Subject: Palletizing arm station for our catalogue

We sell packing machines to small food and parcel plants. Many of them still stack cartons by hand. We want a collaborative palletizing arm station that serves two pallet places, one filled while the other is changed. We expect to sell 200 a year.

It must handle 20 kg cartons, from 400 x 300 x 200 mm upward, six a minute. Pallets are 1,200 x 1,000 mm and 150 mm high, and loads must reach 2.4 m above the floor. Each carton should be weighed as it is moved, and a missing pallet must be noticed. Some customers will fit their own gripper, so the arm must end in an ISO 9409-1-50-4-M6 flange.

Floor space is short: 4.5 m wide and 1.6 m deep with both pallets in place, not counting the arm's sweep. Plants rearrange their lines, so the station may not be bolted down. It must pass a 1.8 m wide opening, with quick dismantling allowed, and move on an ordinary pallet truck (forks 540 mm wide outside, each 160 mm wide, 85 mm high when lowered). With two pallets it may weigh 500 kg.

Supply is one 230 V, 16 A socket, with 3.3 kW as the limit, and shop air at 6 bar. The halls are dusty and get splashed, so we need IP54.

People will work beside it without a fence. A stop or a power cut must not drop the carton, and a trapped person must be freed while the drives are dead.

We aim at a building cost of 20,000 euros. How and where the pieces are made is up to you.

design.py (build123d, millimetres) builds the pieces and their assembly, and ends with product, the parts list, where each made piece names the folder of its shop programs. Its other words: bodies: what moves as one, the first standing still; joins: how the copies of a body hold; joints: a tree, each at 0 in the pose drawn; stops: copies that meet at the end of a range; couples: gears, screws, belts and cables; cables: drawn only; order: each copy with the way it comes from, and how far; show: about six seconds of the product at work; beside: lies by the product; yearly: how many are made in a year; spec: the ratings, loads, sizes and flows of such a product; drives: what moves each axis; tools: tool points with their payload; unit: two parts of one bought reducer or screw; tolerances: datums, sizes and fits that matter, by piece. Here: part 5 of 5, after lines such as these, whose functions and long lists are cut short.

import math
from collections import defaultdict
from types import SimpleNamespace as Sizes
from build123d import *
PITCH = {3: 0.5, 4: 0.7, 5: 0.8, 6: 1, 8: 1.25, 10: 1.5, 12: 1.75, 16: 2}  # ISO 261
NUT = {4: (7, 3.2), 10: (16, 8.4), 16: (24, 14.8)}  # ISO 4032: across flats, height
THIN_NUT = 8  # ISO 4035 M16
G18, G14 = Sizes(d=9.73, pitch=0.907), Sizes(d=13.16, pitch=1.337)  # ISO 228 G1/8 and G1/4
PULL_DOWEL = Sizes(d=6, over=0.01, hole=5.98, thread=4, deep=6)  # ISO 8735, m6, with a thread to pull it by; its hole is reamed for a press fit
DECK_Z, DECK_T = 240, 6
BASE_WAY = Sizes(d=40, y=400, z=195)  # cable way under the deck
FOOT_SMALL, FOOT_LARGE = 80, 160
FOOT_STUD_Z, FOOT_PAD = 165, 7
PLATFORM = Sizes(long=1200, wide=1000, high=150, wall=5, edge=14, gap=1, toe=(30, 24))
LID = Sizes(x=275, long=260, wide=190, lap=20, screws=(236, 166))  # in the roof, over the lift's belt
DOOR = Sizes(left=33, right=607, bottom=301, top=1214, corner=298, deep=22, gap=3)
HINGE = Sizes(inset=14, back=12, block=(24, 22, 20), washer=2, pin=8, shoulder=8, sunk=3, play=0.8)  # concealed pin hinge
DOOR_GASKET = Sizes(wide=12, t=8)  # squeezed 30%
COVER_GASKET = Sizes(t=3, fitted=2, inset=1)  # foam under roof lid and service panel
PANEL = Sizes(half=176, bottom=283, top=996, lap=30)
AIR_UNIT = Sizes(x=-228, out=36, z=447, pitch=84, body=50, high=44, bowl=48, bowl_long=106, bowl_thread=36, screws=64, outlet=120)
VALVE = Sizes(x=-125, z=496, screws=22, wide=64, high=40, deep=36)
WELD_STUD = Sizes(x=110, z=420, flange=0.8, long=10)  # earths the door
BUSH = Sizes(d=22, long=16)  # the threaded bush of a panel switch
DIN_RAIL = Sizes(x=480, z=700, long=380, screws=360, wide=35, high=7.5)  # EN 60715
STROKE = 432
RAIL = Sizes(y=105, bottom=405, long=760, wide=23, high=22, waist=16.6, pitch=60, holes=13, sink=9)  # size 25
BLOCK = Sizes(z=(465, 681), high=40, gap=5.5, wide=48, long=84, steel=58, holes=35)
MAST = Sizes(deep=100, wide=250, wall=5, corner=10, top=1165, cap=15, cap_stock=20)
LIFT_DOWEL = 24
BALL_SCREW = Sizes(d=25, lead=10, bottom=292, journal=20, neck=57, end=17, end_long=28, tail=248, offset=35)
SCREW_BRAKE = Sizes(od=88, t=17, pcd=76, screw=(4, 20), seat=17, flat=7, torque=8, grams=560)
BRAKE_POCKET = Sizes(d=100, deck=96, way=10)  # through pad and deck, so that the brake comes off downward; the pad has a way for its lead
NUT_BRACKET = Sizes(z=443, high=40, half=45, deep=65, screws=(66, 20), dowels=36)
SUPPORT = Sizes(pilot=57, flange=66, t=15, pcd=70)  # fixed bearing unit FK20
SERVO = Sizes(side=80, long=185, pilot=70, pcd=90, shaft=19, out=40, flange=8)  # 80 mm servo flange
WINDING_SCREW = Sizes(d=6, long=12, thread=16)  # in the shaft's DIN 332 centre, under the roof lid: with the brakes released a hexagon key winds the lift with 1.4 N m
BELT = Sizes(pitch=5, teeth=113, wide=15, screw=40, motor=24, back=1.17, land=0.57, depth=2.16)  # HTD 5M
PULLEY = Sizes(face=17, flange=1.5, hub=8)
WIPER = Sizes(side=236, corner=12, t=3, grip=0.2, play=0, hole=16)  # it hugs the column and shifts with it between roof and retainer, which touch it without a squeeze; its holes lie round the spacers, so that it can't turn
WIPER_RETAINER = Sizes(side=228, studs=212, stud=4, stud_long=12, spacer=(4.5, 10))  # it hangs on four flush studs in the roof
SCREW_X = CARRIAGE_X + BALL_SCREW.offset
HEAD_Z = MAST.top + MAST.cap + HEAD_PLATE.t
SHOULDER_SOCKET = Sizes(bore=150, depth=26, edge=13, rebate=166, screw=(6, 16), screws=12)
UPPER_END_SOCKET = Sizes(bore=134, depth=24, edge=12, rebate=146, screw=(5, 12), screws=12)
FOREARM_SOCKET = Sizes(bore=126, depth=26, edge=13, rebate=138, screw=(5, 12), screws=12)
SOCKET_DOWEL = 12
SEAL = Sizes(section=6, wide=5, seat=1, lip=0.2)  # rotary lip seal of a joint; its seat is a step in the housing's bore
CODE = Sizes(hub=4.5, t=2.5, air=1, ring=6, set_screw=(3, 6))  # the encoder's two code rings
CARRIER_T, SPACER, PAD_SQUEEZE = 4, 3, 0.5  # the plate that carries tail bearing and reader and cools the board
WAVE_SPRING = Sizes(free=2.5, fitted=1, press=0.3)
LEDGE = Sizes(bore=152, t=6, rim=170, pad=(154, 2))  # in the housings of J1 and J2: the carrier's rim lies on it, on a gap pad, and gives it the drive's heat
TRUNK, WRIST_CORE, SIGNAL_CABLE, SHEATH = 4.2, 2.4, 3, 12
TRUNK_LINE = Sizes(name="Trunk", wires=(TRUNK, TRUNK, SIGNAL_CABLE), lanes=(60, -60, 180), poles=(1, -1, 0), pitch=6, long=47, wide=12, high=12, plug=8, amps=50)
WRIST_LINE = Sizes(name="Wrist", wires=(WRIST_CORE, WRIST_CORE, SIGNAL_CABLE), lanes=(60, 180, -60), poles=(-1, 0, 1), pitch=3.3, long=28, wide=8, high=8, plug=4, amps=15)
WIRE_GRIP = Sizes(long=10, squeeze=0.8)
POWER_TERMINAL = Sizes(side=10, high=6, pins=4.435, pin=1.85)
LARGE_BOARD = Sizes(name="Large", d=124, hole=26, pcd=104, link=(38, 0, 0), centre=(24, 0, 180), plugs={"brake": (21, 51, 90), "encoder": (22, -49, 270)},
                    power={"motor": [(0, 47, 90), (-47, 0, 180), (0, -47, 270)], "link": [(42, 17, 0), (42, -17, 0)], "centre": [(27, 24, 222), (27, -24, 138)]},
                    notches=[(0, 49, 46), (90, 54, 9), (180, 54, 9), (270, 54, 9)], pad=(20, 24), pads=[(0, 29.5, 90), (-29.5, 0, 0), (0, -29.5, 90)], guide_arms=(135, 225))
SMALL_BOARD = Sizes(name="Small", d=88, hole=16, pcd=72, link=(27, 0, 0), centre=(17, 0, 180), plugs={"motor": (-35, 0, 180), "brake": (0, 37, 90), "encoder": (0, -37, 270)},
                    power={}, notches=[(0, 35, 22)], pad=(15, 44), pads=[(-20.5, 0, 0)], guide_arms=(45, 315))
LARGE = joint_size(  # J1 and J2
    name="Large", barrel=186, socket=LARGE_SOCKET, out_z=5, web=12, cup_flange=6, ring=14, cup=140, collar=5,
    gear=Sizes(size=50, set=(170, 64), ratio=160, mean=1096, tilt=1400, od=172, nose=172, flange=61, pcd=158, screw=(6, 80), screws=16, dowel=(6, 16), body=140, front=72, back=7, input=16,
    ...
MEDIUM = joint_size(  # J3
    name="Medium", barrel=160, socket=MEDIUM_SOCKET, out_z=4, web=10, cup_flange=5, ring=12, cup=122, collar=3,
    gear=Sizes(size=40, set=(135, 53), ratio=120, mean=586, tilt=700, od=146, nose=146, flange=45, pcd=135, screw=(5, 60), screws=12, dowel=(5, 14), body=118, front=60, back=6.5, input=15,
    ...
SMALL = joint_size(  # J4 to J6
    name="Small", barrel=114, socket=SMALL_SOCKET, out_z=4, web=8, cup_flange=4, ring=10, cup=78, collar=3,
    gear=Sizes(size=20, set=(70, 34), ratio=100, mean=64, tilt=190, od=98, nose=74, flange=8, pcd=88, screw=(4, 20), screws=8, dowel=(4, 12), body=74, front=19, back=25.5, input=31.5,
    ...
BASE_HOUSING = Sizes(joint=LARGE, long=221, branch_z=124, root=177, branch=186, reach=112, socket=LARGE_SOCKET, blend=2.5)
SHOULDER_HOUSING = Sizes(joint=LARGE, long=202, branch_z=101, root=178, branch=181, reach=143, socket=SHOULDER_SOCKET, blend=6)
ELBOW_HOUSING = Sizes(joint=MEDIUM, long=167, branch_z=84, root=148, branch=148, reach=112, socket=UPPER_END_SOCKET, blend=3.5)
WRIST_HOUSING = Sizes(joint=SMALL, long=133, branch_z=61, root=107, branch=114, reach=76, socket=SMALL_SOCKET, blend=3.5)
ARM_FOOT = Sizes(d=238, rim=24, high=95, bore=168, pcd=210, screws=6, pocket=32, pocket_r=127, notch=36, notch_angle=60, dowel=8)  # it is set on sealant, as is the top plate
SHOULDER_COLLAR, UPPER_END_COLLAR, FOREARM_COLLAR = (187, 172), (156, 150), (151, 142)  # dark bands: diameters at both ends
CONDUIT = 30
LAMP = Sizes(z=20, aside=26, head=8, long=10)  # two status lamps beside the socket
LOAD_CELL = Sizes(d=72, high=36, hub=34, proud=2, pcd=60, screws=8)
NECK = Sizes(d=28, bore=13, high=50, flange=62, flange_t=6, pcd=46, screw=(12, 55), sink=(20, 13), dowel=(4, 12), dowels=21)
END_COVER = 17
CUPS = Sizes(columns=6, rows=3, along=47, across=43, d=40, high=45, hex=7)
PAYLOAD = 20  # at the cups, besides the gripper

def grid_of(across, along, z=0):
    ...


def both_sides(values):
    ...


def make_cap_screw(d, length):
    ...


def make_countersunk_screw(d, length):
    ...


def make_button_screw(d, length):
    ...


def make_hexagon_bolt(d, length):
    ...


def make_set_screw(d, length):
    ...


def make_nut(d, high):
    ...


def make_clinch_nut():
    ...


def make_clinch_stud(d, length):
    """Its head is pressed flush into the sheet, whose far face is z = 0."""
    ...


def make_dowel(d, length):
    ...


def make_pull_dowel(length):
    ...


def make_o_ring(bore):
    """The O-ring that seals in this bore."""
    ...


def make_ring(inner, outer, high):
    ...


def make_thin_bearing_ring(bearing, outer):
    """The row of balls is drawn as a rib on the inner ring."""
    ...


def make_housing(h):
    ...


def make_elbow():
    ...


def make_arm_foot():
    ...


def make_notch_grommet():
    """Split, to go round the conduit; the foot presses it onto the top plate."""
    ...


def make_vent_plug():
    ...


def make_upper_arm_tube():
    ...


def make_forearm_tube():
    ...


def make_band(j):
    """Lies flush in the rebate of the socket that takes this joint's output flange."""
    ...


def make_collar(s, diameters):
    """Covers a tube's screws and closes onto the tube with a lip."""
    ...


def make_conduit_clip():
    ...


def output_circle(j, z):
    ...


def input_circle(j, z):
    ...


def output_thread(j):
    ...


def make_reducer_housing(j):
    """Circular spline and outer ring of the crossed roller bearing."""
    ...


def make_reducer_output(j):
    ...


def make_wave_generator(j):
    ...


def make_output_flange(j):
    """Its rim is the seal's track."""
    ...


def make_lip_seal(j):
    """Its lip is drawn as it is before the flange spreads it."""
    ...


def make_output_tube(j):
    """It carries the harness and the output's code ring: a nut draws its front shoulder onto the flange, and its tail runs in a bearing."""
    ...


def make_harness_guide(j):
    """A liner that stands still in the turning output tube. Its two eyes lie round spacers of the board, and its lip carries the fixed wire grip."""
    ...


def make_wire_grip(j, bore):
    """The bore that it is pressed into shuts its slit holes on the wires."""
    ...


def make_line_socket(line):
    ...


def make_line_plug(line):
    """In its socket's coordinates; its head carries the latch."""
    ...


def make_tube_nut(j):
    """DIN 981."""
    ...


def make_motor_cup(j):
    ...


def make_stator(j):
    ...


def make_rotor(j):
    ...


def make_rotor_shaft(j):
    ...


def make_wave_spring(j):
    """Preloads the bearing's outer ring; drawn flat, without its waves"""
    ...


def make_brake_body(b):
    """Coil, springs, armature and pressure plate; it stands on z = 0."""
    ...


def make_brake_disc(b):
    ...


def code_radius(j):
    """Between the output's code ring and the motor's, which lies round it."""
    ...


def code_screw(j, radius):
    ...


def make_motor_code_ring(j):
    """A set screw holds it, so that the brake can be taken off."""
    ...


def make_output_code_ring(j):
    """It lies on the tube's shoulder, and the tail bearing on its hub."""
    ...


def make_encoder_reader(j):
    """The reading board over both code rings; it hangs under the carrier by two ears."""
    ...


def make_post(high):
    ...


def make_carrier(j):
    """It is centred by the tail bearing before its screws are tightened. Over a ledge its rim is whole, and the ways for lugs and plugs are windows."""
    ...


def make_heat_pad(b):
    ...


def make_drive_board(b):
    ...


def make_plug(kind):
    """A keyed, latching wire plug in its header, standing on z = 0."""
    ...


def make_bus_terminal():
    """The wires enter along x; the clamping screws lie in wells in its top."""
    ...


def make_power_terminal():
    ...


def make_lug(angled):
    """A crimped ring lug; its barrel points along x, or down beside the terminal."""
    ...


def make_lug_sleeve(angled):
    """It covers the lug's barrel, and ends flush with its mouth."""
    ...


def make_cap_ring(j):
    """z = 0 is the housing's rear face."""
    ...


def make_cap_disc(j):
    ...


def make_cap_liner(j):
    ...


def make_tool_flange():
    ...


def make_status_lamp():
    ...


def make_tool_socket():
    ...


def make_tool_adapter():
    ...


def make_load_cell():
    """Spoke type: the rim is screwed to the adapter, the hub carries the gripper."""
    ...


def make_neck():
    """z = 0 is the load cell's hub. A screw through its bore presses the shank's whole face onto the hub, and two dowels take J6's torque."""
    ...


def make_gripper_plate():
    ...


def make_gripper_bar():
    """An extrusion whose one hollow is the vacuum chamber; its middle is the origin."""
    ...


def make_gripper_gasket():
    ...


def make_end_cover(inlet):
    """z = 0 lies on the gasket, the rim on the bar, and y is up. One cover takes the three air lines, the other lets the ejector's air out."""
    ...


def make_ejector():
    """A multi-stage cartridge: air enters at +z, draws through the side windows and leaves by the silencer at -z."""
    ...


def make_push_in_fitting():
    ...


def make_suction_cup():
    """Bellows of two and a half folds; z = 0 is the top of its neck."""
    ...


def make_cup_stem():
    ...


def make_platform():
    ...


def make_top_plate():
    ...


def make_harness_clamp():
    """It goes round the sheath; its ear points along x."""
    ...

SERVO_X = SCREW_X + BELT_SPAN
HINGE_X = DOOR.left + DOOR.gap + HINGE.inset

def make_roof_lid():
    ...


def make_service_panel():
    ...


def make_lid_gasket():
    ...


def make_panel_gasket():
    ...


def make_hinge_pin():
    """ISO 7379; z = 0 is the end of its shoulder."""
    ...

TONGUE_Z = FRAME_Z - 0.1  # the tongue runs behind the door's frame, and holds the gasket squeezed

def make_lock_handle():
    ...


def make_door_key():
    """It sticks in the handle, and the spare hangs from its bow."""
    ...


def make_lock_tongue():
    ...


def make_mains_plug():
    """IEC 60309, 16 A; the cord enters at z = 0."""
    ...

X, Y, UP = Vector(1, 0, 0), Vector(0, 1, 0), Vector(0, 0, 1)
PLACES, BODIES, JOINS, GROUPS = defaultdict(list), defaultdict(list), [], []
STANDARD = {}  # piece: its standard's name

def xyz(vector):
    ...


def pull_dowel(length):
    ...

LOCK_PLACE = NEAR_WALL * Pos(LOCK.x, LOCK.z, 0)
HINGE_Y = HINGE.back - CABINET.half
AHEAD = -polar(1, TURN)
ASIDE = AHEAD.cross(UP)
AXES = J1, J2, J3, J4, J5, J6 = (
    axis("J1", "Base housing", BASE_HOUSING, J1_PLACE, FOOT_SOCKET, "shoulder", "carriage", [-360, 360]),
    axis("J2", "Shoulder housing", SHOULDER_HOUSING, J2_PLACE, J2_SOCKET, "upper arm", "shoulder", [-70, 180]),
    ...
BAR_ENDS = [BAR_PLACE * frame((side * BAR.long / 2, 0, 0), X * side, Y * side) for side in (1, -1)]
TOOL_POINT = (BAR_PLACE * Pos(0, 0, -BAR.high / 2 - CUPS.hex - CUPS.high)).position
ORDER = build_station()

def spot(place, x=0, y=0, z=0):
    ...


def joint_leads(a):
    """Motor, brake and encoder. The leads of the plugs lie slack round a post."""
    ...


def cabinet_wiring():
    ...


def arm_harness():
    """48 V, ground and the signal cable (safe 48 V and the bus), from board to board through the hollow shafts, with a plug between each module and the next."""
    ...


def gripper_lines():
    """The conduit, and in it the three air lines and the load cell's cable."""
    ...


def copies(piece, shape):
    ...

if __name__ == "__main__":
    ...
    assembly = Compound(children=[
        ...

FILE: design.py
        *copies("Lock handle", make_lock_handle()),  # Lock handle
        *copies("Door key", make_door_key()),  # Door key
        *copies("Hinge washer", make_ring(8.4, 16, HINGE.washer)),  # Hinge washer
        *copies("Hinge pin", make_hinge_pin()),  # Hinge pin
        *copies("Lock tongue", make_lock_tongue()),  # Lock tongue
        *copies("Service panel", make_service_panel()),  # Service panel
        *copies("Panel gasket", make_panel_gasket()),  # Panel gasket
        *copies("Roof lid", make_roof_lid()),  # Roof lid
        *copies("Lid gasket", make_lid_gasket()),  # Lid gasket
        *copies("Top plate", make_top_plate()),  # Top plate
        *copies("Harness clamp", make_harness_clamp()),  # Harness clamp
        *copies("Arm foot", make_arm_foot()),  # Arm foot
        *copies("Vent plug", make_vent_plug()),  # Vent plug
        *copies("Notch grommet", make_notch_grommet()),  # Notch grommet
        *copies("Large motor cup", make_motor_cup(LARGE)),  # Large motor cup
        *copies("Large wave spring", make_wave_spring(LARGE)),  # Large wave spring
        *copies("Large bearing inner ring", make_thin_bearing_ring(LARGE.bearing, outer=False)),  # Large bearing inner ring
        *copies("Large bearing outer ring", make_thin_bearing_ring(LARGE.bearing, outer=True)),  # Large bearing outer ring
        *copies("Large stator", make_stator(LARGE)),  # Large stator
        *copies("Large reducer", make_reducer_housing(LARGE)),  # Large reducer
        *copies("Large reducer output", make_reducer_output(LARGE)),  # Large reducer output
        *copies("Large wave generator", make_wave_generator(LARGE)),  # Large wave generator
        *copies("Large rotor shaft", make_rotor_shaft(LARGE)),  # Large rotor shaft
        *copies("Large rotor", make_rotor(LARGE)),  # Large rotor
        *copies("Large brake", make_brake_body(LARGE.brake)),  # Large brake
        *copies("Large brake disc", make_brake_disc(LARGE.brake)),  # Large brake disc
        *copies("Large motor code ring", make_motor_code_ring(LARGE)),  # Large motor code ring
        *copies("Post M3x28", make_post(LARGE.post)),  # Post M3x28
        *copies("Large output flange", make_output_flange(LARGE)),  # Large output flange

        *copies("Large output tube", make_output_tube(LARGE)),  # Large output tube
        *copies("Large harness guide", make_harness_guide(LARGE)),  # Large harness guide
        *copies("Large fixed wire grip", make_wire_grip(LARGE, LARGE.guide_bore)),  # Large fixed wire grip
        *copies("Large turning wire grip", make_wire_grip(LARGE, LARGE.wire_bore)),  # Large turning wire grip
        *copies("Large tube nut", make_tube_nut(LARGE)),  # Large tube nut
        *copies("Large tail bearing inner ring", make_thin_bearing_ring(LARGE.tail, outer=False)),  # Large tail bearing inner ring
        *copies("Large tail bearing outer ring", make_thin_bearing_ring(LARGE.tail, outer=True)),  # Large tail bearing outer ring
        *copies("Large carrier", make_carrier(LARGE)),  # Large carrier
        *copies("Large lip seal", make_lip_seal(LARGE)),  # Large lip seal
        *copies("Large drive board", make_drive_board(LARGE_BOARD)),  # Large drive board
        *copies("Large heat pad", make_heat_pad(LARGE_BOARD)),  # Large heat pad
        *copies("Ledge heat pad", make_ring(LEDGE.pad[0], LEDGE.rim, LEDGE.pad[1])),  # Ledge heat pad
        *copies("Board spacer", make_ring(3.2, 6, SPACER)),  # Board spacer
        *copies("Bus terminal", make_bus_terminal()),  # Bus terminal
        *copies("Power terminal", make_power_terminal()),  # Power terminal
        *copies("Angle lug", make_lug(angled=True)),  # Angle lug
        *copies("Angle lug sleeve", make_lug_sleeve(angled=True)),  # Angle lug sleeve
        *copies("Straight lug", make_lug(angled=False)),  # Straight lug
        *copies("Straight lug sleeve", make_lug_sleeve(angled=False)),  # Straight lug sleeve
        *copies("Trunk socket", make_line_socket(TRUNK_LINE)),  # Trunk socket
        *copies("Trunk plug", make_line_plug(TRUNK_LINE)),  # Trunk plug
        *copies("Wrist socket", make_line_socket(WRIST_LINE)),  # Wrist socket
        *copies("Wrist plug", make_line_plug(WRIST_LINE)),  # Wrist plug
        *copies("Brake plug", make_plug("brake")),  # Brake plug
        *copies("Encoder plug", make_plug("encoder")),  # Encoder plug
        *copies("Large cap ring", make_cap_ring(LARGE)),  # Large cap ring
        *copies("Large cap disc", make_cap_disc(LARGE)),  # Large cap disc
        *copies("Large cap liner", make_cap_liner(LARGE)),  # Large cap liner
        *copies("Base housing", make_housing(BASE_HOUSING)),  # Base housing
        *copies("Large output code ring", make_output_code_ring(LARGE)),  # Large output code ring
        *copies("Large encoder reader", make_encoder_reader(LARGE)),  # Large encoder reader
        *copies("Large band", make_band(LARGE)),  # Large band
        *copies("Shoulder housing", make_housing(SHOULDER_HOUSING)),  # Shoulder housing
        *copies("Upper arm tube", make_upper_arm_tube()),  # Upper arm tube
        *copies("Conduit clip", make_conduit_clip()),  # Conduit clip
        *copies("Shoulder collar", make_collar(SHOULDER_SOCKET, SHOULDER_COLLAR)),  # Shoulder collar
        *copies("Medium motor cup", make_motor_cup(MEDIUM)),  # Medium motor cup
        *copies("Medium wave spring", make_wave_spring(MEDIUM)),  # Medium wave spring
        *copies("Medium bearing inner ring", make_thin_bearing_ring(MEDIUM.bearing, outer=False)),  # Medium bearing inner ring
        *copies("Medium bearing outer ring", make_thin_bearing_ring(MEDIUM.bearing, outer=True)),  # Medium bearing outer ring
        *copies("Medium stator", make_stator(MEDIUM)),  # Medium stator
        *copies("Medium reducer", make_reducer_housing(MEDIUM)),  # Medium reducer
        *copies("Medium reducer output", make_reducer_output(MEDIUM)),  # Medium reducer output
        *copies("Medium wave generator", make_wave_generator(MEDIUM)),  # Medium wave generator
        *copies("Medium rotor shaft", make_rotor_shaft(MEDIUM)),  # Medium rotor shaft
        *copies("Medium rotor", make_rotor(MEDIUM)),  # Medium rotor
        *copies("Medium brake", make_brake_body(MEDIUM.brake)),  # Medium brake
        *copies("Medium brake disc", make_brake_disc(MEDIUM.brake)),  # Medium brake disc
        *copies("Medium motor code ring", make_motor_code_ring(MEDIUM)),  # Medium motor code ring
        *copies("Post M3x25", make_post(MEDIUM.post)),  # Post M3x25
        *copies("Medium output flange", make_output_flange(MEDIUM)),  # Medium output flange
        *copies("Medium output tube", make_output_tube(MEDIUM)),  # Medium output tube
        *copies("Medium harness guide", make_harness_guide(MEDIUM)),  # Medium harness guide
        *copies("Medium fixed wire grip", make_wire_grip(MEDIUM, MEDIUM.guide_bore)),  # Medium fixed wire grip
        *copies("Medium turning wire grip", make_wire_grip(MEDIUM, MEDIUM.wire_bore)),  # Medium turning wire grip
        *copies("Medium tube nut", make_tube_nut(MEDIUM)),  # Medium tube nut
        *copies("Medium tail bearing inner ring", make_thin_bearing_ring(MEDIUM.tail, outer=False)),  # Medium tail bearing inner ring
        *copies("Medium tail bearing outer ring", make_thin_bearing_ring(MEDIUM.tail, outer=True)),  # Medium tail bearing outer ring
        *copies("Medium carrier", make_carrier(MEDIUM)),  # Medium carrier
        *copies("Medium lip seal", make_lip_seal(MEDIUM)),  # Medium lip seal
        *copies("Medium cap ring", make_cap_ring(MEDIUM)),  # Medium cap ring
        *copies("Medium cap disc", make_cap_disc(MEDIUM)),  # Medium cap disc
        *copies("Medium cap liner", make_cap_liner(MEDIUM)),  # Medium cap liner
        *copies("Elbow housing", make_housing(ELBOW_HOUSING)),  # Elbow housing
        *copies("Medium output code ring", make_output_code_ring(MEDIUM)),  # Medium output code ring
        *copies("Medium encoder reader", make_encoder_reader(MEDIUM)),  # Medium encoder reader
        *copies("Upper end collar", make_collar(UPPER_END_SOCKET, UPPER_END_COLLAR)),  # Upper end collar
        *copies("Elbow", make_elbow()),  # Elbow
        *copies("Medium band", make_band(MEDIUM)),  # Medium band
        *copies("Forearm tube", make_forearm_tube()),  # Forearm tube
        *copies("Forearm collar", make_collar(FOREARM_SOCKET, FOREARM_COLLAR)),  # Forearm collar
        *copies("Small motor cup", make_motor_cup(SMALL)),  # Small motor cup
        *copies("Small wave spring", make_wave_spring(SMALL)),  # Small wave spring
        *copies("Small bearing inner ring", make_thin_bearing_ring(SMALL.bearing, outer=False)),  # Small bearing inner ring
        *copies("Small bearing outer ring", make_thin_bearing_ring(SMALL.bearing, outer=True)),  # Small bearing outer ring
        *copies("Small stator", make_stator(SMALL)),  # Small stator
        *copies("Small reducer", make_reducer_housing(SMALL)),  # Small reducer
        *copies("Small reducer output", make_reducer_output(SMALL)),  # Small reducer output
        *copies("Small wave generator", make_wave_generator(SMALL)),  # Small wave generator
        *copies("Small rotor shaft", make_rotor_shaft(SMALL)),  # Small rotor shaft
        *copies("Small rotor", make_rotor(SMALL)),  # Small rotor
        *copies("Small brake", make_brake_body(SMALL.brake)),  # Small brake
        *copies("Small brake disc", make_brake_disc(SMALL.brake)),  # Small brake disc
        *copies("Small motor code ring", make_motor_code_ring(SMALL)),  # Small motor code ring
        *copies("Post M3x23", make_post(SMALL.post)),  # Post M3x23
        *copies("Small output flange", make_output_flange(SMALL)),  # Small output flange
        *copies("Small output tube", make_output_tube(SMALL)),  # Small output tube
        *copies("Small harness guide", make_harness_guide(SMALL)),  # Small harness guide
        *copies("Small fixed wire grip", make_wire_grip(SMALL, SMALL.guide_bore)),  # Small fixed wire grip
        *copies("Small turning wire grip", make_wire_grip(SMALL, SMALL.wire_bore)),  # Small turning wire grip
        *copies("Small tube nut", make_tube_nut(SMALL)),  # Small tube nut
        *copies("Small tail bearing inner ring", make_thin_bearing_ring(SMALL.tail, outer=False)),  # Small tail bearing inner ring
        *copies("Small tail bearing outer ring", make_thin_bearing_ring(SMALL.tail, outer=True)),  # Small tail bearing outer ring
        *copies("Small carrier", make_carrier(SMALL)),  # Small carrier
        *copies("Small lip seal", make_lip_seal(SMALL)),  # Small lip seal
        *copies("Small drive board", make_drive_board(SMALL_BOARD)),  # Small drive board
        *copies("Small heat pad", make_heat_pad(SMALL_BOARD)),  # Small heat pad
        *copies("Motor plug", make_plug("motor")),  # Motor plug
        *copies("Small cap ring", make_cap_ring(SMALL)),  # Small cap ring
        *copies("Small cap disc", make_cap_disc(SMALL)),  # Small cap disc
        *copies("Wrist housing", make_housing(WRIST_HOUSING)),  # Wrist housing
        *copies("Small output code ring", make_output_code_ring(SMALL)),  # Small output code ring
        *copies("Small encoder reader", make_encoder_reader(SMALL)),  # Small encoder reader
        *copies("Small band", make_band(SMALL)),  # Small band
        *copies("Tool flange", make_tool_flange()),  # Tool flange
        *copies("Light ring", make_band(SMALL)),  # Light ring
        *copies("Tool socket", make_tool_socket()),  # Tool socket
        *copies("Status lamp", make_status_lamp()),  # Status lamp
        *copies("Gripper bar", make_gripper_bar()),  # Gripper bar
        *copies("Gripper gasket", make_gripper_gasket()),  # Gripper gasket
        *copies("Inlet cover", make_end_cover(inlet=True)),  # Inlet cover
        *copies("Ejector", make_ejector()),  # Ejector
        *copies("Outlet cover", make_end_cover(inlet=False)),  # Outlet cover
        *copies("Push-in fitting", make_push_in_fitting()),  # Push-in fitting
        *copies("Cup stem", make_cup_stem()),  # Cup stem
        *copies("Suction cup", make_suction_cup()),  # Suction cup
        *copies("Gripper plate", make_gripper_plate()),  # Gripper plate
        *copies("Neck", make_neck()),  # Neck
        *copies("Tool adapter", make_tool_adapter()),  # Tool adapter
        *copies("Load cell", make_load_cell()),  # Load cell
        *copies("Mains plug", make_mains_plug()),  # Mains plug
        *copies("Platform", make_platform()),  # Platform
        *copies("Pull dowel 6x12", make_pull_dowel(SOCKET_DOWEL)),  # Pull dowel 6x12
        *copies("Pull dowel 6x24", make_pull_dowel(LIFT_DOWEL)),  # Pull dowel 6x24
        *copies("Button screw M3x5", make_button_screw(3, 5)),  # Button screw M3x5
        *copies("Button screw M4x6", make_button_screw(4, 6)),  # Button screw M4x6
        *copies("Button screw M4x8", make_button_screw(4, 8)),  # Button screw M4x8
        *copies("Button screw M4x12", make_button_screw(4, 12)),  # Button screw M4x12
        *copies("Button screw M6x10", make_button_screw(6, 10)),  # Button screw M6x10
        *copies("Button screw M6x14", make_button_screw(6, 14)),  # Button screw M6x14
        *copies("Cap screw M3x6", make_cap_screw(3, 6)),  # Cap screw M3x6
        *copies("Cap screw M3x12", make_cap_screw(3, 12)),  # Cap screw M3x12
        *copies("Cap screw M3x16", make_cap_screw(3, 16)),  # Cap screw M3x16
        *copies("Cap screw M3x25", make_cap_screw(3, 25)),  # Cap screw M3x25
        *copies("Cap screw M4x8", make_cap_screw(4, 8)),  # Cap screw M4x8
        *copies("Cap screw M4x12", make_cap_screw(4, 12)),  # Cap screw M4x12
        *copies("Cap screw M4x16", make_cap_screw(4, 16)),  # Cap screw M4x16
        *copies("Cap screw M4x20", make_cap_screw(4, 20)),  # Cap screw M4x20
        *copies("Cap screw M4x35", make_cap_screw(4, 35)),  # Cap screw M4x35
        *copies("Cap screw M4x50", make_cap_screw(4, 50)),  # Cap screw M4x50
        *copies("Cap screw M5x10", make_cap_screw(5, 10)),  # Cap screw M5x10
        *copies("Cap screw M5x18", make_cap_screw(5, 18)),  # Cap screw M5x18
        *copies("Cap screw M5x30", make_cap_screw(5, 30)),  # Cap screw M5x30
        *copies("Cap screw M5x40", make_cap_screw(5, 40)),  # Cap screw M5x40
        *copies("Cap screw M5x60", make_cap_screw(5, 60)),  # Cap screw M5x60
        *copies("Cap screw M6x10", make_cap_screw(6, 10)),  # Cap screw M6x10
        *copies("Cap screw M6x12", make_cap_screw(6, 12)),  # Cap screw M6x12
        *copies("Cap screw M6x16", make_cap_screw(6, 16)),  # Cap screw M6x16
        *copies("Cap screw M6x20", make_cap_screw(6, 20)),  # Cap screw M6x20
        *copies("Cap screw M6x25", make_cap_screw(6, 25)),  # Cap screw M6x25
        *copies("Cap screw M6x80", make_cap_screw(6, 80)),  # Cap screw M6x80
        *copies("Cap screw M8x20", make_cap_screw(8, 20)),  # Cap screw M8x20
        *copies("Cap screw M8x30", make_cap_screw(8, 30)),  # Cap screw M8x30
        *copies("Cap screw M10x30", make_cap_screw(10, 30)),  # Cap screw M10x30
        *copies("Cap screw M10x35", make_cap_screw(10, 35)),  # Cap screw M10x35
        *copies("Cap screw M10x40", make_cap_screw(10, 40)),  # Cap screw M10x40
        *copies("Cap screw M12x35", make_cap_screw(12, 35)),  # Cap screw M12x35
        *copies("Cap screw M12x55", make_cap_screw(12, 55)),  # Cap screw M12x55
        *copies("Clinch nut M4", make_clinch_nut()),  # Clinch nut M4
        *copies("Clinch stud M4x12", make_clinch_stud(WIPER_RETAINER.stud, WIPER_RETAINER.stud_long)),  # Clinch stud M4x12
        *copies("Countersunk screw M3x10", make_countersunk_screw(3, 10)),  # Countersunk screw M3x10
        *copies("Countersunk screw M4x10", make_countersunk_screw(4, 10)),  # Countersunk screw M4x10
        *copies("Countersunk screw M4x16", make_countersunk_screw(4, 16)),  # Countersunk screw M4x16
        *copies("Countersunk screw M5x12", make_countersunk_screw(5, 12)),  # Countersunk screw M5x12
        *copies("Countersunk screw M6x16", make_countersunk_screw(6, 16)),  # Countersunk screw M6x16
        *copies("Dowel 4x12", make_dowel(4, 12)),  # Dowel 4x12
        *copies("Dowel 5x14", make_dowel(5, 14)),  # Dowel 5x14
        *copies("Dowel 6x16", make_dowel(6, 16)),  # Dowel 6x16
        *copies("Dowel 8x20", make_dowel(8, 20)),  # Dowel 8x20
        *copies("Hexagon bolt M10x30", make_hexagon_bolt(10, 30)),  # Hexagon bolt M10x30
        *copies("Nut M4", make_nut(4, NUT[4][1])),  # Nut M4
        *copies("Nut M10", make_nut(10, NUT[10][1])),  # Nut M10
        *copies("O-ring 100x2", make_o_ring(SMALL.bore)),  # O-ring 100x2
        *copies("O-ring 144x2", make_o_ring(MEDIUM.bore)),  # O-ring 144x2
        *copies("O-ring 170x2", make_o_ring(LARGE.bore)),  # O-ring 170x2
        *copies("Set screw M3x6", make_set_screw(3, 6)),  # Set screw M3x6
        *copies("Set screw M5x6", make_set_screw(5, 6)),  # Set screw M5x6
        *copies("Thin nut M16", make_nut(16, THIN_NUT)),  # Thin nut M16
    ])


# ================================================================ product
STEEL, SHEET_STEEL, ALLOY, CAST_ALLOY = "mild steel S235", "steel DC01", "aluminium 6061-T6", "aluminium A356"  # castings leave the foundry heat-treated to T6
BLACK, WHITE, ARM_GREY = "#15181a paint", "#e4e4e2 paint", "#aab0bd paint"


def made(names, material, finish, **words):
    return {name: {"folder": name.lower().replace(" ", "_"), "material": material, "finish": finish, **words} for name in names.split(", ")}


def bought(what, finish, grams, material="steel", *threads, **words):
    return {"bought": what, "material": material, "finish": finish, "grams": grams, **({"threads": list(threads)} if threads else {}), **words}


def thread(male, d, start, end, pitch=None):
    start, end = (Vector(0, 0, p) if isinstance(p, (int, float)) else Vector(p) for p in (start, end))
    return {"male": male, "d": d, "pitch": pitch or PITCH[d], "from": xyz(start), "to": xyz(end)}


def tapped_holes(d, points, depth):
    return [thread(False, d, p, Vector(p) + UP * depth) for p in points]


def joint_pieces(j):
    g, m, b, name = j.gear, j.motor, j.brake, j.name
    reducer = f"strain wave reducer with crossed roller bearing, hollow shaft, size {g.size} (set {g.set[0]} x {g.set[1]}), {g.ratio}:1, {g.mean} N m mean torque, {g.tilt} N m tilting moment"
    motor = f"frameless servo motor {m.od} mm, 48 V {m.watts} W, {m.torque} N m"
    brake = f"spring-applied holding brake 48 V 10 W, {b.torque} N m"
    encoder = f"dual absolute magnetic ring encoder 5 V, 19 bit, with turn counter, {j.tail[0]} mm bore"
    bearing, tail = ("deep groove ball bearing, sealed, {} x {} x {}".format(*sizes) for sizes in (j.bearing, j.tail))
    set_screw_thread = thread(False, CODE.set_screw[0], code_screw(j, b.flat).position, code_screw(j, code_radius(j) + CODE.ring).position)
    return {
        **made(f"{name} output flange, {name} output tube, {name} motor cup, {name} carrier", ALLOY, "aluminium"),
        **made(f"{name} rotor shaft", "steel C45", "bright steel"),
        **made(f"{name} cap ring", ALLOY, "#e0382c paint"),
        **made(f"{name} cap disc", "aluminium 5052-H32", "#dcdee0 paint"),
        **made(f"{name} band", "rubber NBR", "#a3a9b6 rubber"),
        **made(f"{name} harness guide", "PA12", "white plastic"),
        **{f"{name} {kind} wire grip": bought(f"slit sealing insert for three cables, for a {bore:g} mm bore, {WIRE_GRIP.long} long", "black rubber", round(bore ** 2 / 100, 1), "rubber NBR")
           for kind, bore in (("fixed", j.guide_bore), ("turning", j.wire_bore))},
        f"{name} reducer": bought(reducer, "bright steel", g.grams[0]),
        f"{name} reducer output": bought(reducer, "bright steel", g.grams[1], "steel", *tapped_holes(g.out_screw[0], output_circle(j, j.out_z), output_thread(j))),
        f"{name} wave generator": bought(reducer, "bright steel", g.grams[2], "steel", *tapped_holes(g.end_screw[0], input_circle(j, j.input_z), g.back + 0.4 - g.input)),
        f"{name} stator": bought(motor, "copper", m.grams[0]),
        f"{name} rotor": bought(motor, "grey steel", m.grams[1]),
        f"{name} brake": bought(brake, "blackened steel", round(0.88 * b.grams)),
        f"{name} brake disc": bought(brake, "grey steel", round(0.12 * b.grams)),
        f"{name} bearing inner ring": bought(bearing, "bright steel", round(0.35 * j.bearing[0]), "bearing steel"),
        f"{name} bearing outer ring": bought(bearing, "bright steel", round(0.45 * j.bearing[0]), "bearing steel"),
        f"{name} tail bearing inner ring": bought(tail, "bright steel", round(0.1 * j.tail[0]), "bearing steel"),
        f"{name} tail bearing outer ring": bought(tail, "bright steel", round(0.15 * j.tail[0]), "bearing steel"),
        f"{name} tube nut": bought(f"lock nut DIN 981 KM{j.nut.size}, M{j.tail[0]} x {j.nut.pitch}", "bright steel", round(j.nut.od ** 2 / 48), "steel", thread(False, j.tail[0], 0, j.nut.high, j.nut.pitch)),
        f"{name} lip seal": bought(f"rotary shaft seal, slim series, {j.seal - 2 * SEAL.section} x {j.seal} x {SEAL.wide}, NBR on a steel ring", "black rubber", round(j.seal / 7), "rubber NBR"),
        f"{name} wave spring": bought(f"wave spring washer for a {j.bearing[1]} mm bearing, {WAVE_SPRING.free} free height", "blackened steel", 2, "spring steel", flexible=True),
        f"{name} motor code ring": bought(encoder, "black plastic", j.tube[0], "steel", set_screw_thread),
        f"{name} output code ring": bought(encoder, "black plastic", round(j.tube[0] / 2)),
        f"{name} encoder reader": bought(encoder, "green plastic", round(j.board.pcd / 12), "FR4"),
        f"Post M3x{j.post}": bought(f"hexagon standoff M3 x {j.post}, male and female", "aluminium", 2, "aluminium", thread(True, 3, 0, -6), thread(False, 3, j.post, j.post - 9)),
    }


def foot_pieces(size, d, grams):
    foot = f"levelling foot {d} mm, M16 x {FOOT_STUD_Z}, with polyurethane sole"
    return {f"{size} levelling foot": bought(foot, "chrome", grams, "steel", thread(True, 16, 50, FOOT_STUD_Z)), f"{size} foot sole": bought(foot, "#f08a1e plastic", round(grams / 15), "TPU")}


def set_screw_hole(bore):
    return thread(False, 5, (bore / 2 + 3, 0, PULLEY.hub / 2), (bore / 2 + 8, 0, PULLEY.hub / 2))


RAIL_SET = f"profile rail with two carriages, size 25, {RAIL.long} long, 26.5 kN"
BALL_SCREW_SET = f"ball screw and nut {BALL_SCREW.d} x {BALL_SCREW.lead}, 29 kN"
SUPPORT_UNIT = "fixed bearing unit FK20 with paired angular contact bearings and lock nut"
FOOT_UNIT = "floating bearing unit FF20 with ball bearing"
SCREW_BRAKE_SET = f"spring-applied holding brake 24 V 12 W, {SCREW_BRAKE.torque} N m"
LIFT_MOTOR = "AC servo motor 230 V 1000 W, 3.2 N m, with 24 V brake and absolute encoder"
AIR_SET = "filter regulator and lubricator G1/4, 10 bar, with gauge and slide valve"
VACUUM_SWITCH = "digital vacuum switch 24 V 1 W with bracket"
DOOR_LOCK = "cabinet handle lock, quarter turn, with detent and tongue"
STOP = "emergency stop button 22 mm, twist release, 2 NC, 24 V 2 A"
RELEASE = "push button 22 mm with collar, momentary, 2 NO, 24 V 4 A"
LUGS = {"Angle lug": "insulated tubular ring lug M4 for 6 mm2, 90 degrees", "Straight lug": "insulated tubular ring lug M4 for 6 mm2"}
ISOLATOR = "main switch 2-pole 230 V 25 A"
CUP = "bellows suction cup 40 mm, 2.5 folds, G1/8 with check valve"

PIECES = {
    **made("Deck, Front plate, Cross plate, Side plate, Rear plate, Girder, Rib, Pocket cheek, Ear saddle, Foot pad, Mast pad, Sensor block, Guide beam, Beam cap, Beam block", STEEL, BLACK),
    # the pallets are what the station loads; they stand on the floor beside it
    "Platform": bought(f"plastic pallet with closed deck, {PLATFORM.long} x {PLATFORM.wide} x {PLATFORM.high}", "#0a8cf0 plastic", 19000, "HDPE", prop=True),
    **foot_pieces("Small", FOOT_SMALL, 520), **foot_pieces("Large", FOOT_LARGE, 1400),
    "Long cable bush": bought(f"open rubber grommet for a {BASE_WAY.d} mm hole in {DECK_T} mm plate", "black rubber", 7, "rubber"),
    "Deck grommet": bought(f"membrane grommet for a {BASE_WAY.d} mm hole in {DECK_T} mm plate", "black rubber", 9, "rubber EPDM"),
    "Blanking plug": bought(f"rubber blanking plug for a {BRAKE_POCKET.deck} mm hole in {DECK_T} mm plate", "black rubber", 32, "rubber EPDM"),
    "Pallet sensor": bought("photoelectric sensor M12, 24 V 0.5 W", "nickel", 25, "brass", thread(True, 12, 0, -40, 1)),

    **made("Mast foot, Mast, Mast cap, Rail bar", STEEL, "dark grey paint"),
    **made("Column, Column head, Column floor, Carriage plate", STEEL, WHITE),
    **made("Head plate, Motor plate", STEEL, "zinc steel"),
    **made("Nut bracket", ALLOY, "aluminium"),
    **made("Top plate", ALLOY, WHITE),
    "Profile rail": bought(RAIL_SET, "ground steel", 2435, "bearing steel"),
    "Rail block": bought(RAIL_SET, "ground steel", 510, "bearing steel", *tapped_holes(6, grid_of(BLOCK.holes, BLOCK.holes, BLOCK.high), -8)),
    "Ball screw": bought(BALL_SCREW_SET, "bright steel", 3360, "bearing steel", thread(True, 20, HEAD_Z + SUPPORT.t - MAST.top - 1, BALL_SCREW.neck, 1)),
    "Ball nut": bought(BALL_SCREW_SET, "grey steel", 570, "bearing steel"),
    "Foot support": bought(FOOT_UNIT, "blackened steel", 400), "Foot support inner ring": bought(FOOT_UNIT, "bright steel", 40, "bearing steel"),
    "Screw brake": bought(SCREW_BRAKE_SET, "blackened steel", 490), "Screw brake disc": bought(SCREW_BRAKE_SET, "grey steel", 70),
    **{f"Weld nut M{size}": bought(f"steel lock nut M{size} x 1.5 for a cable gland", "bright steel", grams, "steel", thread(False, size, 0, 5, 1.5)) for size, grams in ((20, 7), (40, 35))},
    "Circlip": bought("external circlip DIN 471 20 x 1.2", "blackened steel", 2, "spring steel"),
    "Support housing": bought(SUPPORT_UNIT, "blackened steel", 780),
    "Support inner rings": bought(SUPPORT_UNIT, "bright steel", 170, "bearing steel"),
    "Spindle lock nut": bought(SUPPORT_UNIT, "blackened steel", 30, "steel", thread(False, 20, 0, 8, 1)),
    "Lift motor": bought(LIFT_MOTOR, "black paint", 3600, "aluminium"), "Lift motor shaft": bought(LIFT_MOTOR, "bright steel", 440, "steel", thread(False, WINDING_SCREW.d, SERVO.out, SERVO.out - WINDING_SCREW.thread)),
    "Screw pulley": bought(f"timing pulley HTD 5M, {BELT.screw} teeth, 15 mm belt, bore {BALL_SCREW.end}, keyway", "aluminium", 170, "aluminium", set_screw_hole(BALL_SCREW.end)),
    "Motor pulley": bought(f"timing pulley HTD 5M, {BELT.motor} teeth, 15 mm belt, bore {SERVO.shaft}, keyway", "aluminium", 55, "aluminium", set_screw_hole(SERVO.shaft)),
    # the belt is slipped over the pulleys before the motor plate is pulled tight; the order calls that "wound"
    "Timing belt": bought(f"timing belt HTD 5M, 15 wide, endless, {BELT.teeth} teeth", "black rubber", 29, "rubber", flexible=True),
    "Key 5x5": bought("parallel key DIN 6885 A 5 x 5 x 20", "bright steel", 4), "Key 6x6": bought("parallel key DIN 6885 A 6 x 6 x 20", "bright steel", 5),
    "Buffer": bought("rubber buffer 20 x 20 with M6 stud", "black rubber", 12, "rubber", thread(True, 6, 0, -12)),
    "Limit sensor": bought("inductive limit sensor 24 V 0.3 W, 8 mm range, side sensing", "#e8c020 plastic", 30, "PBT"),

    **made("Near side, Far side, Cabinet front, Hood, Service panel, Roof lid, Door, Door stop, Door frame, Hatch cover, Wiper retainer", SHEET_STEEL, WHITE),
    **made("Hinge block, Cable shelf, Upstand", STEEL, WHITE),
    **made("Rating plate", "aluminium 5052-H32", "white paint"),
    **made("Backplate", "galvanised steel DX51D", "zinc steel"),
    **made("Column wiper", "rubber NBR", "black rubber"),
    "Wiper spacer": bought("steel spacer {} x {} x {}".format(*WIPER_RETAINER.spacer, WIPER.t + WIPER.play), "zinc steel", 1.3),
    "Door gasket": bought(f"self-adhesive closed-cell EPDM foam strip {DOOR_GASKET.wide} x {DOOR_GASKET.t}, 2.5 m", "black rubber", 35, "foam"),
    "Lid gasket": bought(f"self-adhesive closed-cell EPDM foam strip {LID.lap - COVER_GASKET.inset} x {COVER_GASKET.t}, 0.8 m", "black rubber", 7, "foam"),
    "Panel gasket": bought(f"self-adhesive closed-cell EPDM foam strip {PANEL.lap - COVER_GASKET.inset} x {COVER_GASKET.t}, 2 m", "black rubber", 26, "foam"),
    "Hinge pin": bought("shoulder screw ISO 7379 8 x 8, M6", "blackened steel", 11, "steel", thread(True, 6, 0, -11)),
    "Hinge washer": bought("nylon washer 8.4 x 16 x 2", "white plastic", 0.3, "PA6"),
    "Lock housing": bought(DOOR_LOCK, "chrome", 110, "zinc", thread(True, BUSH.d, -1, -20, 1.5)),
    "Lock handle": bought(DOOR_LOCK, "chrome", 150, "zinc", thread(False, 6, TONGUE_Z - 3.8, TONGUE_Z + 8)),
    "Lock tongue": bought(DOOR_LOCK, "zinc steel", 40), "Door key": bought(DOOR_LOCK, "dark grey plastic", 14, "brass"),
    "Panel nut M22": bought("panel nut M22 x 1.5", "zinc steel", 8, "steel", thread(False, BUSH.d, 0, 5, 1.5)),
    "Filter fan": bought("filter fan 24 V 6 W, 148.5 mm, IP54, snap-in", "#cfcfca plastic", 520, "ABS"),
    "Outlet filter": bought("outlet filter 148.5 mm, IP54, snap-in", "#cfcfca plastic", 160, "ABS"),
    "Air service unit": bought(AIR_SET, "#123c4c paint", 620, "aluminium", thread(False, G14.d, X * -25, X * -14, G14.pitch), thread(False, G18.d, Y * -25, Y * -16, G18.pitch),
                               *[thread(False, AIR_UNIT.bowl_thread, (x, 0, -AIR_UNIT.high / 2), (x, 0, 10 - AIR_UNIT.high / 2), 1.5) for x in (0, AIR_UNIT.pitch)]),
    "Air bowl": bought(AIR_SET, "aluminium", 90, "aluminium", thread(True, AIR_UNIT.bowl_thread, 0, 8, 1.5)),
    "Air gauge": bought(AIR_SET, "white plastic", 70, "brass", thread(True, G18.d, 0, -7, G18.pitch)),
    "Slide valve": bought(AIR_SET, "#1e6ad0 paint", 60, "aluminium", thread(True, G14.d, 0, -9, G14.pitch), thread(False, G14.d, 48, 37, G14.pitch)),
    "Air inlet": bought(AIR_SET, "nickel", 45, "brass", thread(True, G14.d, 0, -9, G14.pitch)),
    "Valve block": bought("two 2/2 solenoid valves 24 V 3 W on a manifold: ejector supply normally open, blow-off normally closed", "aluminium", 300, "aluminium", *tapped_holes(4, [(x, 0, 0) for x in both_sides([VALVE.screws / 2])], 10)),
    "Vacuum switch": bought(VACUUM_SWITCH, "#8c8c88 plastic", 70, "ABS"), "Main display": bought(VACUUM_SWITCH, "#d81e1e plastic", 1, "PC"), "Set point display": bought(VACUUM_SWITCH, "#1e9a50 plastic", 1, "PC"),
    "Grommet": bought("blind rubber grommet for a 10 mm hole", "black rubber", 1, "rubber"),
    "Touch panel": bought("touch panel 10 inch, 24 V 12 W", "dark grey plastic", 1100, "ABS"),
    "Stop button": bought(STOP, "#d81e1e plastic", 35, "PA6", thread(True, BUSH.d, 0, -BUSH.long, 1.5)), "Stop button contacts": bought(STOP, "black plastic", 40, "PA6"),
    "Release button": bought(RELEASE, "#1e50b4 plastic", 20, "PA6", thread(True, BUSH.d, 0, -BUSH.long, 1.5)), "Release button contacts": bought(RELEASE, "black plastic", 40, "PA6"),
    "Main switch": bought(ISOLATOR, "#d81e1e plastic", 40, "PA6", thread(True, BUSH.d, 0, -BUSH.long, 1.5)), "Main switch contacts": bought(ISOLATOR, "black plastic", 90, "PA6"),
    "Mains gland": bought("cable gland M20 x 1.5", "black plastic", 12, "PA6", thread(True, 20, 0, -9, 1.5)), "Gland nut M20": bought("gland nut M20 x 1.5", "black plastic", 2, "PA6", thread(False, 20, 0, 5, 1.5)),
    "Harness gland": bought("cable gland M20 x 1.5, clamps 10 to 14", "black plastic", 12, "PA6", thread(True, 20, 0, -9, 1.5)),
    "Conduit gland": bought("cable gland M40 x 1.5, clamps 22 to 32", "black plastic", 60, "PA6", thread(True, 40, 0, -9, 1.5)), "Gland nut M40": bought("gland nut M40 x 1.5", "black plastic", 8, "PA6", thread(False, 40, 0, 5, 1.5)),
    "Earth stud": bought("weld stud ISO 13918 PT M4 x 10, coppered", "copper", 1, "steel", thread(True, 4, WELD_STUD.flange, WELD_STUD.long)),
    "Earth lug": bought("earth ring lug M4 with serrated lock washer", "tin", 2, "copper"),
    "Mains plug": bought("mains plug IEC 60309, 230 V 16 A, with earth", "#1e50b4 plastic", 130, "PA6"),
    "Arm supply": bought("power supply 230 V to 48 V 3000 W, enclosed, with fan", "aluminium", 4000, "aluminium"),
    "Controller": bought("robot controller 24 V 40 W with safety inputs and safely limited speed, 48 V arm output fused 40 A, valve outputs and load cell amplifier", "dark grey paint", 2100, "aluminium"),
    "Servo drive": bought("servo drive 230 V 1000 W with safe torque off, safely limited speed and torque, dynamic brake and brake output", "black plastic", 1600, "PC-ABS"),
    "Shunt regulator": bought("shunt regulator 48 V with 200 W brake resistor and thermal cut-out", "aluminium", 600, "aluminium"),
    "Arm contactor": bought("DC contactor 48 V 80 A with mirror contact, coil 24 V 6 W", "black plastic", 450, "PA6"),
    "Release supply": bought("brake release converter 24 V to 48 V 60 W, with decoupling diodes for 48 V and 24 V", "aluminium", 250, "aluminium"),
    "DIN rail": bought(f"top-hat rail EN 60715 35 x 7.5, {DIN_RAIL.long} long", "zinc steel", 130),
    "Terminal blocks": bought("terminal blocks with earth terminals, 24 V fuses 4 A and a 48 V fuse 2 A", "grey plastic", 120, "PA6"),
    "Safety relay": bought("safety relay 24 V 2 W, two channels, with contacts that open at once and after 1 s", "#e8c020 plastic", 190, "PA6"),
    "Control supply": bought("power supply 230 V to 24 V 240 W for top-hat rail", "aluminium", 900, "aluminium"),
    "Contactor": bought("contactor 230 V 25 A, coil 24 V 3 W", "grey plastic", 380, "PA6"), "Second contactor": bought("contactor 230 V 25 A, coil 24 V 3 W", "grey plastic", 380, "PA6"),
    "Mains filter": bought("mains filter 230 V 20 A", "aluminium", 400, "aluminium"),
    "Circuit breaker": bought("circuit breaker with residual current trip, 2-pole, 230 V C16, as mains fuse", "white plastic", 220, "PA6"),

    **made("Arm foot, Base housing, Shoulder housing, Elbow housing, Wrist housing, Elbow", CAST_ALLOY, ARM_GREY),
    **made("Upper arm tube, Forearm tube", ALLOY, ARM_GREY),
    **made("Shoulder collar, Upper end collar, Forearm collar", "rubber NBR", "#39445c rubber"),
    "Light ring": {"folder": "small_band", "material": "rubber NBR", "finish": "#bfe8d8 rubber"},
    "Conduit clip": bought(f"holder for {CONDUIT} mm corrugated conduit, with saddle foot", "black plastic", 14, "PA6"),
    **made("Large drive board, Small drive board", "FR4", "green"),
    **joint_pieces(LARGE), **joint_pieces(MEDIUM), **joint_pieces(SMALL),
    "Bus terminal": bought("screw terminal block for boards, 5 poles, 3.5 mm, 17.5 A, 1.5 mm2", "green plastic", 4, "PA6"),
    "Power terminal": bought("solder-in screw terminal M4, 85 A", "tin", 5, "brass", thread(False, 4, 0, POWER_TERMINAL.high)),
    **{lug: bought(name, "tin", 3, "copper") for lug, name in LUGS.items()}, **{f"{lug} sleeve": bought(name, "#e8c020 plastic", 0.2, "PA6") for lug, name in LUGS.items()},
    **made("Large cap liner, Medium cap liner", "PET", "white plastic"),
    **{f"{line.name} {half}": bought(f"keyed, latching plug and socket, 2 poles 48 V {line.amps} A and 4 signal poles", "black plastic", round(line.long * line.wide / 60), "PA6")
       for line in (TRUNK_LINE, WRIST_LINE) for half in ("socket", "plug")},
    "Harness clamp": bought(f"split cable clamp with fixing ear, for a {SHEATH} mm cable", "black plastic", 4, "PA6"),
    "Ledge heat pad": bought(f"self-adhesive thermal gap pad, ring {LEDGE.pad[0]} x {LEDGE.rim} x {LEDGE.pad[1]}, 5 W/mK", "grey rubber", 24, "silicone rubber"),

    **{f"{b.name} heat pad": bought("self-adhesive thermal gap pad {} x {} x {}, 5 W/mK".format(*b.pad, SPACER + PAD_SQUEEZE), "grey rubber", 6, "silicone rubber") for b in (LARGE_BOARD, SMALL_BOARD)},
    "Board spacer": bought(f"aluminium spacer 3.2 x 6 x {SPACER}", "aluminium", 0.2, "aluminium"),
    **{pull_dowel(long): bought(f"dowel pin with pulling thread ISO 8735 {PULL_DOWEL.d} m6 x {long}", "ground steel", round(long / 5), "hardened steel") for long in (SOCKET_DOWEL, LIFT_DOWEL)},
    "Notch grommet": bought(f"split cable grommet {ARM_FOOT.notch} x {ARM_FOOT.notch} for a {CONDUIT} mm conduit", "black rubber", 17, "rubber EPDM"),
    "Motor plug": bought("keyed plug and header, 3 poles, 3.96 mm, 10 A", "white plastic", 2, "PA6"),
    "Brake plug": bought("keyed plug and header, 2 poles, 2 mm, 2 A", "white plastic", 0.5, "PA6"), "Encoder plug": bought("keyed plug and header, 8 poles, 2 mm", "white plastic", 1, "PA6"),
    "Vent plug": bought("pressure balance plug M12 x 1.5", "black plastic", 3, "PA6", thread(True, 12, 0, -10, 1.5)),

    **made("Tool flange, Tool adapter, Gripper plate", ALLOY, "aluminium"),
    **made("Neck", "stainless steel 303", "stainless steel"),
    **made("Gripper bar", "aluminium 6063-T6", "aluminium"),
    **made("Gripper gasket", "rubber NBR", "black rubber"),
    **made("Inlet cover, Outlet cover", ALLOY, BLACK),
    "Tool socket": bought("panel socket M8, 4 poles, 48 V 2 A", "nickel", 5, "brass", thread(True, 8, 0, -12, 1)),
    "Status lamp": bought("panel LED M6, green, 48 V 0.2 W, sealed", "#30e080 plastic", 2, "PC", thread(True, 6, 0, -LAMP.long)),
    "Load cell": bought("spoke load cell 100 kg, 10 V, M12 with two dowel holes", "stainless steel", 800, "stainless steel", thread(False, NECK.screw[0], -2, -LOAD_CELL.high - LOAD_CELL.proud)),
    "Ejector": bought("multi-stage vacuum ejector cartridge with silencer, 6 bar", "grey plastic", 120, "PA6"),
    "Push-in fitting": bought("push-in fitting G1/8 for 6 mm tube", "nickel", 9, "brass", thread(True, G18.d, 0, -7, G18.pitch)),
    "Cup stem": bought(CUP, "nickel", 14, "brass", thread(True, G18.d, 0, 7.5, G18.pitch)), "Suction cup": bought(CUP, "#0c48c8 rubber", 16, "rubber NBR"),
    **{piece: {"bought": norm} for piece, norm in STANDARD.items()},
}


def hinge(name, parent, child, at, way, **words):
    return {"name": name, "type": "hinge", "on": parent, "moves": child, "at": xyz(at), "axis": xyz(way), **words}


def arm_joints():
    """J2, J3 and J4 count the same way round, so that equal and opposite turns keep the gripper level."""
    joints, couples, drives = [], [], []
    for a, way in zip(AXES, (UP, ASIDE, ASIDE, ASIDE, AHEAD, UP)):
        carried = a in (J1, J2)  # these two housings turn with the link that they drive
        parent, child = (a.output, a.link) if carried else (a.link, a.output)
        joints += [hinge(a.name, parent, child, a.at.position, way, range=a.range), hinge(a.rotor, a.link, a.rotor, a.at.position, way)]
        couples.append({"follows": a.rotor, "drive": a.name, "ratio": a.size.gear.ratio * (1 if carried else -1), "between": [a.generator, a.flexspline], "unit": True})
        drives.append({"joint": a.name, "by": [a.stator, a.magnets], "rated": a.size.rated, "peak": a.size.peak, "speed": a.size.speed, "brake": True})
    return joints, couples, drives


ARM_JOINTS, ARM_COUPLES, ARM_DRIVES = arm_joints()


def pose(lift, turn, upper, fore, yaw, seconds, tilt=0):
    return {"move": {"lift": lift, "J1": turn, "J2": upper, "J3": fore, "J4": -upper - fore, "J5": tilt, "J6": yaw}, "seconds": seconds}


product = {
    "name": "Collaborative palletizing station",
    "yearly": 200,
    "pieces": PIECES,
    "bodies": {"frame": BODIES["frame"], **BODIES},
    "joins": JOINS,
    "joints": [
        {"name": "lift", "type": "slide", "on": "frame", "moves": "carriage", "at": [SCREW_X, 0, NUT_BRACKET.z], "axis": [0, 0, 1], "range": [0, STROKE]},
        hinge("ball screw", "frame", "ball screw", (SCREW_X, 0, MAST.top), UP),
        hinge("lift motor", "frame", "lift motor", (SERVO_X, 0, HEAD_Z), UP),
        *ARM_JOINTS,
        hinge("door", "frame", "door", (HINGE_X, HINGE_Y, DOOR.bottom), -UP, range=[0, 109], after={"lock": 90}),
        hinge("lock", "door", "lock", LOCK_PLACE.position, Y, range=[0, 90], holds_by=["Lock housing-1", "Lock handle-1"])],
    "stops": [{"joint": "lift", "at": 0, "between": ["Carriage plate-1", "Buffer-1"]}, {"joint": "lift", "at": STROKE, "between": ["Carriage plate-1", "Buffer-3"]},
              {"joint": "door", "at": 0, "between": ["Door-1", "Door stop-1"]}],
    "couples": [{"follows": "ball screw", "drive": "lift", "ratio": -360 / BALL_SCREW.lead, "between": ["Ball screw-1", "Ball nut-1"], "unit": True},
                {"follows": "lift motor", "drive": "ball screw", "between": ["Motor pulley-1", "Screw pulley-1"], "belt": "Timing belt-1"},
                *ARM_COUPLES],
    # The arm's ratings are what its motors give through gears that pass 70%. At full stretch with the payload J2 and J3 stay under them, and so do the wrists with the cups down.
    # The arm fills a pallet of up to 1200 x 1000 that stands in the corner of guide beam and base.
    "drives": [{"joint": "lift", "by": ["Lift motor-1", "Lift motor shaft-1"], "rated": 2500, "peak": 4000, "speed": 200, "brake": True}, *ARM_DRIVES],
    "tools": [{"on": "Gripper bar-1", "at": xyz(TOOL_POINT), "payload_kg": PAYLOAD}],
    # Rails:
    # 230 V 16 A: plug, gland, feed terminals, main switch, breaker, filter; from there the control supply, and through both contactors the arm supply and the servo drive.
    # Earth: from the feed terminals to rail and backplate, to the cabinet's lug, to the door's stud, and in its cable to the lift motor. The arm has extra-low voltage only.
    # 48 V 62 A from the arm supply: the arm contactor, the controller's 40 A fuse (the shunt regulator clamps it there), then 6 mm2 from board to board, J1 to J3, on 85 A terminals.
    # On J3's board a 10 A fuse feeds the wrists, through 1.5 mm2 and 17.5 A terminals; they are held to 400 W together.
    # Safe 48 V, from behind the arm contactor through a 2 A fuse and the safety relay, runs in the signal cable: it feeds each board's logic, gate drivers and brake, the lamps and the tool socket.
    # It returns through the ground core, which runs on through J6: the tool socket's four poles are safe 48 V, ground and the bus pair.
    # Motors: J1 and J2 take 51 A rated and 73 A for a second, J3 27 and 52 A, on 85 A terminals; the wrists take 4.7 and 9.6 A, on 10 A poles.
    # 24 V 10 A from the control supply, fused at the terminals: controller, safety relay, contactor coils, touch panel, fan, valves, vacuum switch, sensors, and through the safety relay both lift brakes.
    # Each joint's drive board feeds its motor (three half bridges), its brake (low-side switch, 10 W to open and 3 W to hold, brake plug) and its two encoders (5 V, encoder plug).
    # The servo drive feeds the lift motor and its brake (orange cable) and the brake on the ball screw, and reads its encoder and both limit sensors; it closes both brakes if the motor loses its load.
    # The controller reads the pallet sensors, the vacuum switch and the load cell, and switches the valves.
    # On the way down, from 300 mm over the roof to the stops at 120 mm, the drive holds the lift safely to 20 mm/s, and stops it when its force departs by 100 N from the weight that it measured above.
    # The stop button opens both channels of the safety relay. The controller brakes all axes on a ramp, under 450 N m at J1, so that the base keeps its place on the floor (stop category 1).
    # With the payload at full stretch the ramp takes 0.66 s from J1's top speed. The tool's speed is safely limited to 2 m/s, from which J1 stops in 0.34 s and J2, going down, in 0.52 s.
    # After 1 s the relay drops all three contactors and opens the safe 48 V, the servo drive's torque-off inputs and the lift brakes' 24 V: all brakes close. The controller resets it.
    # To free a person after a stop: while the release button is held, the release supply feeds the safe 48 V and the lift brakes' 24 V past the relay, and all contactors stay open.
    # The one axis that is chosen on the touch panel opens its brake, with its motor shorted so that it sinks slowly; the arm is pushed by hand, the lift wound by the screw in its motor's shaft.
    # The ejector's valve is open without current, so that a stop or a power cut doesn't drop the carton; the blow-off valve is shut, so that the vacuum holds.
    "cables": [*cabinet_wiring(), *arm_harness(), *[lead for a in AXES for lead in joint_leads(a)], *gripper_lines()],
    "order": ORDER,
    "tolerances": {"together": [["Head plate", "Mast cap"], ["Carriage plate", "Nut bracket"]]},
    "beside": ["Platform-1", "Platform-2", "Mains plug-1"],
    "show": [pose(0, 0, -8, 0, 45, 1.2), pose(280, 45, 4, -8, 0, 2.2, 8), pose(0, 85, -14, -14, -40, 2.2), pose(0, 0, 0, 0, 0, 2.0)],
    "spec": {"grams": 430000,
             "volts": 230, "watts": 3300,
             "ip": 54,
             # this flow is suction: 0.6 bar under the air outside, from a cup to the ejector's silencer
             "flows": [{"of": "air", "bar": 0.6, "in": xyz(spot(PLACES["Cup stem"][0], 0, 0, -CUPS.hex)), "out": xyz(spot(BAR_ENDS[1], 0, 0, END_COVER - 2)), "bore": 3}],
             "mates": [["Tool flange-1", "PCD 50"]]},
}
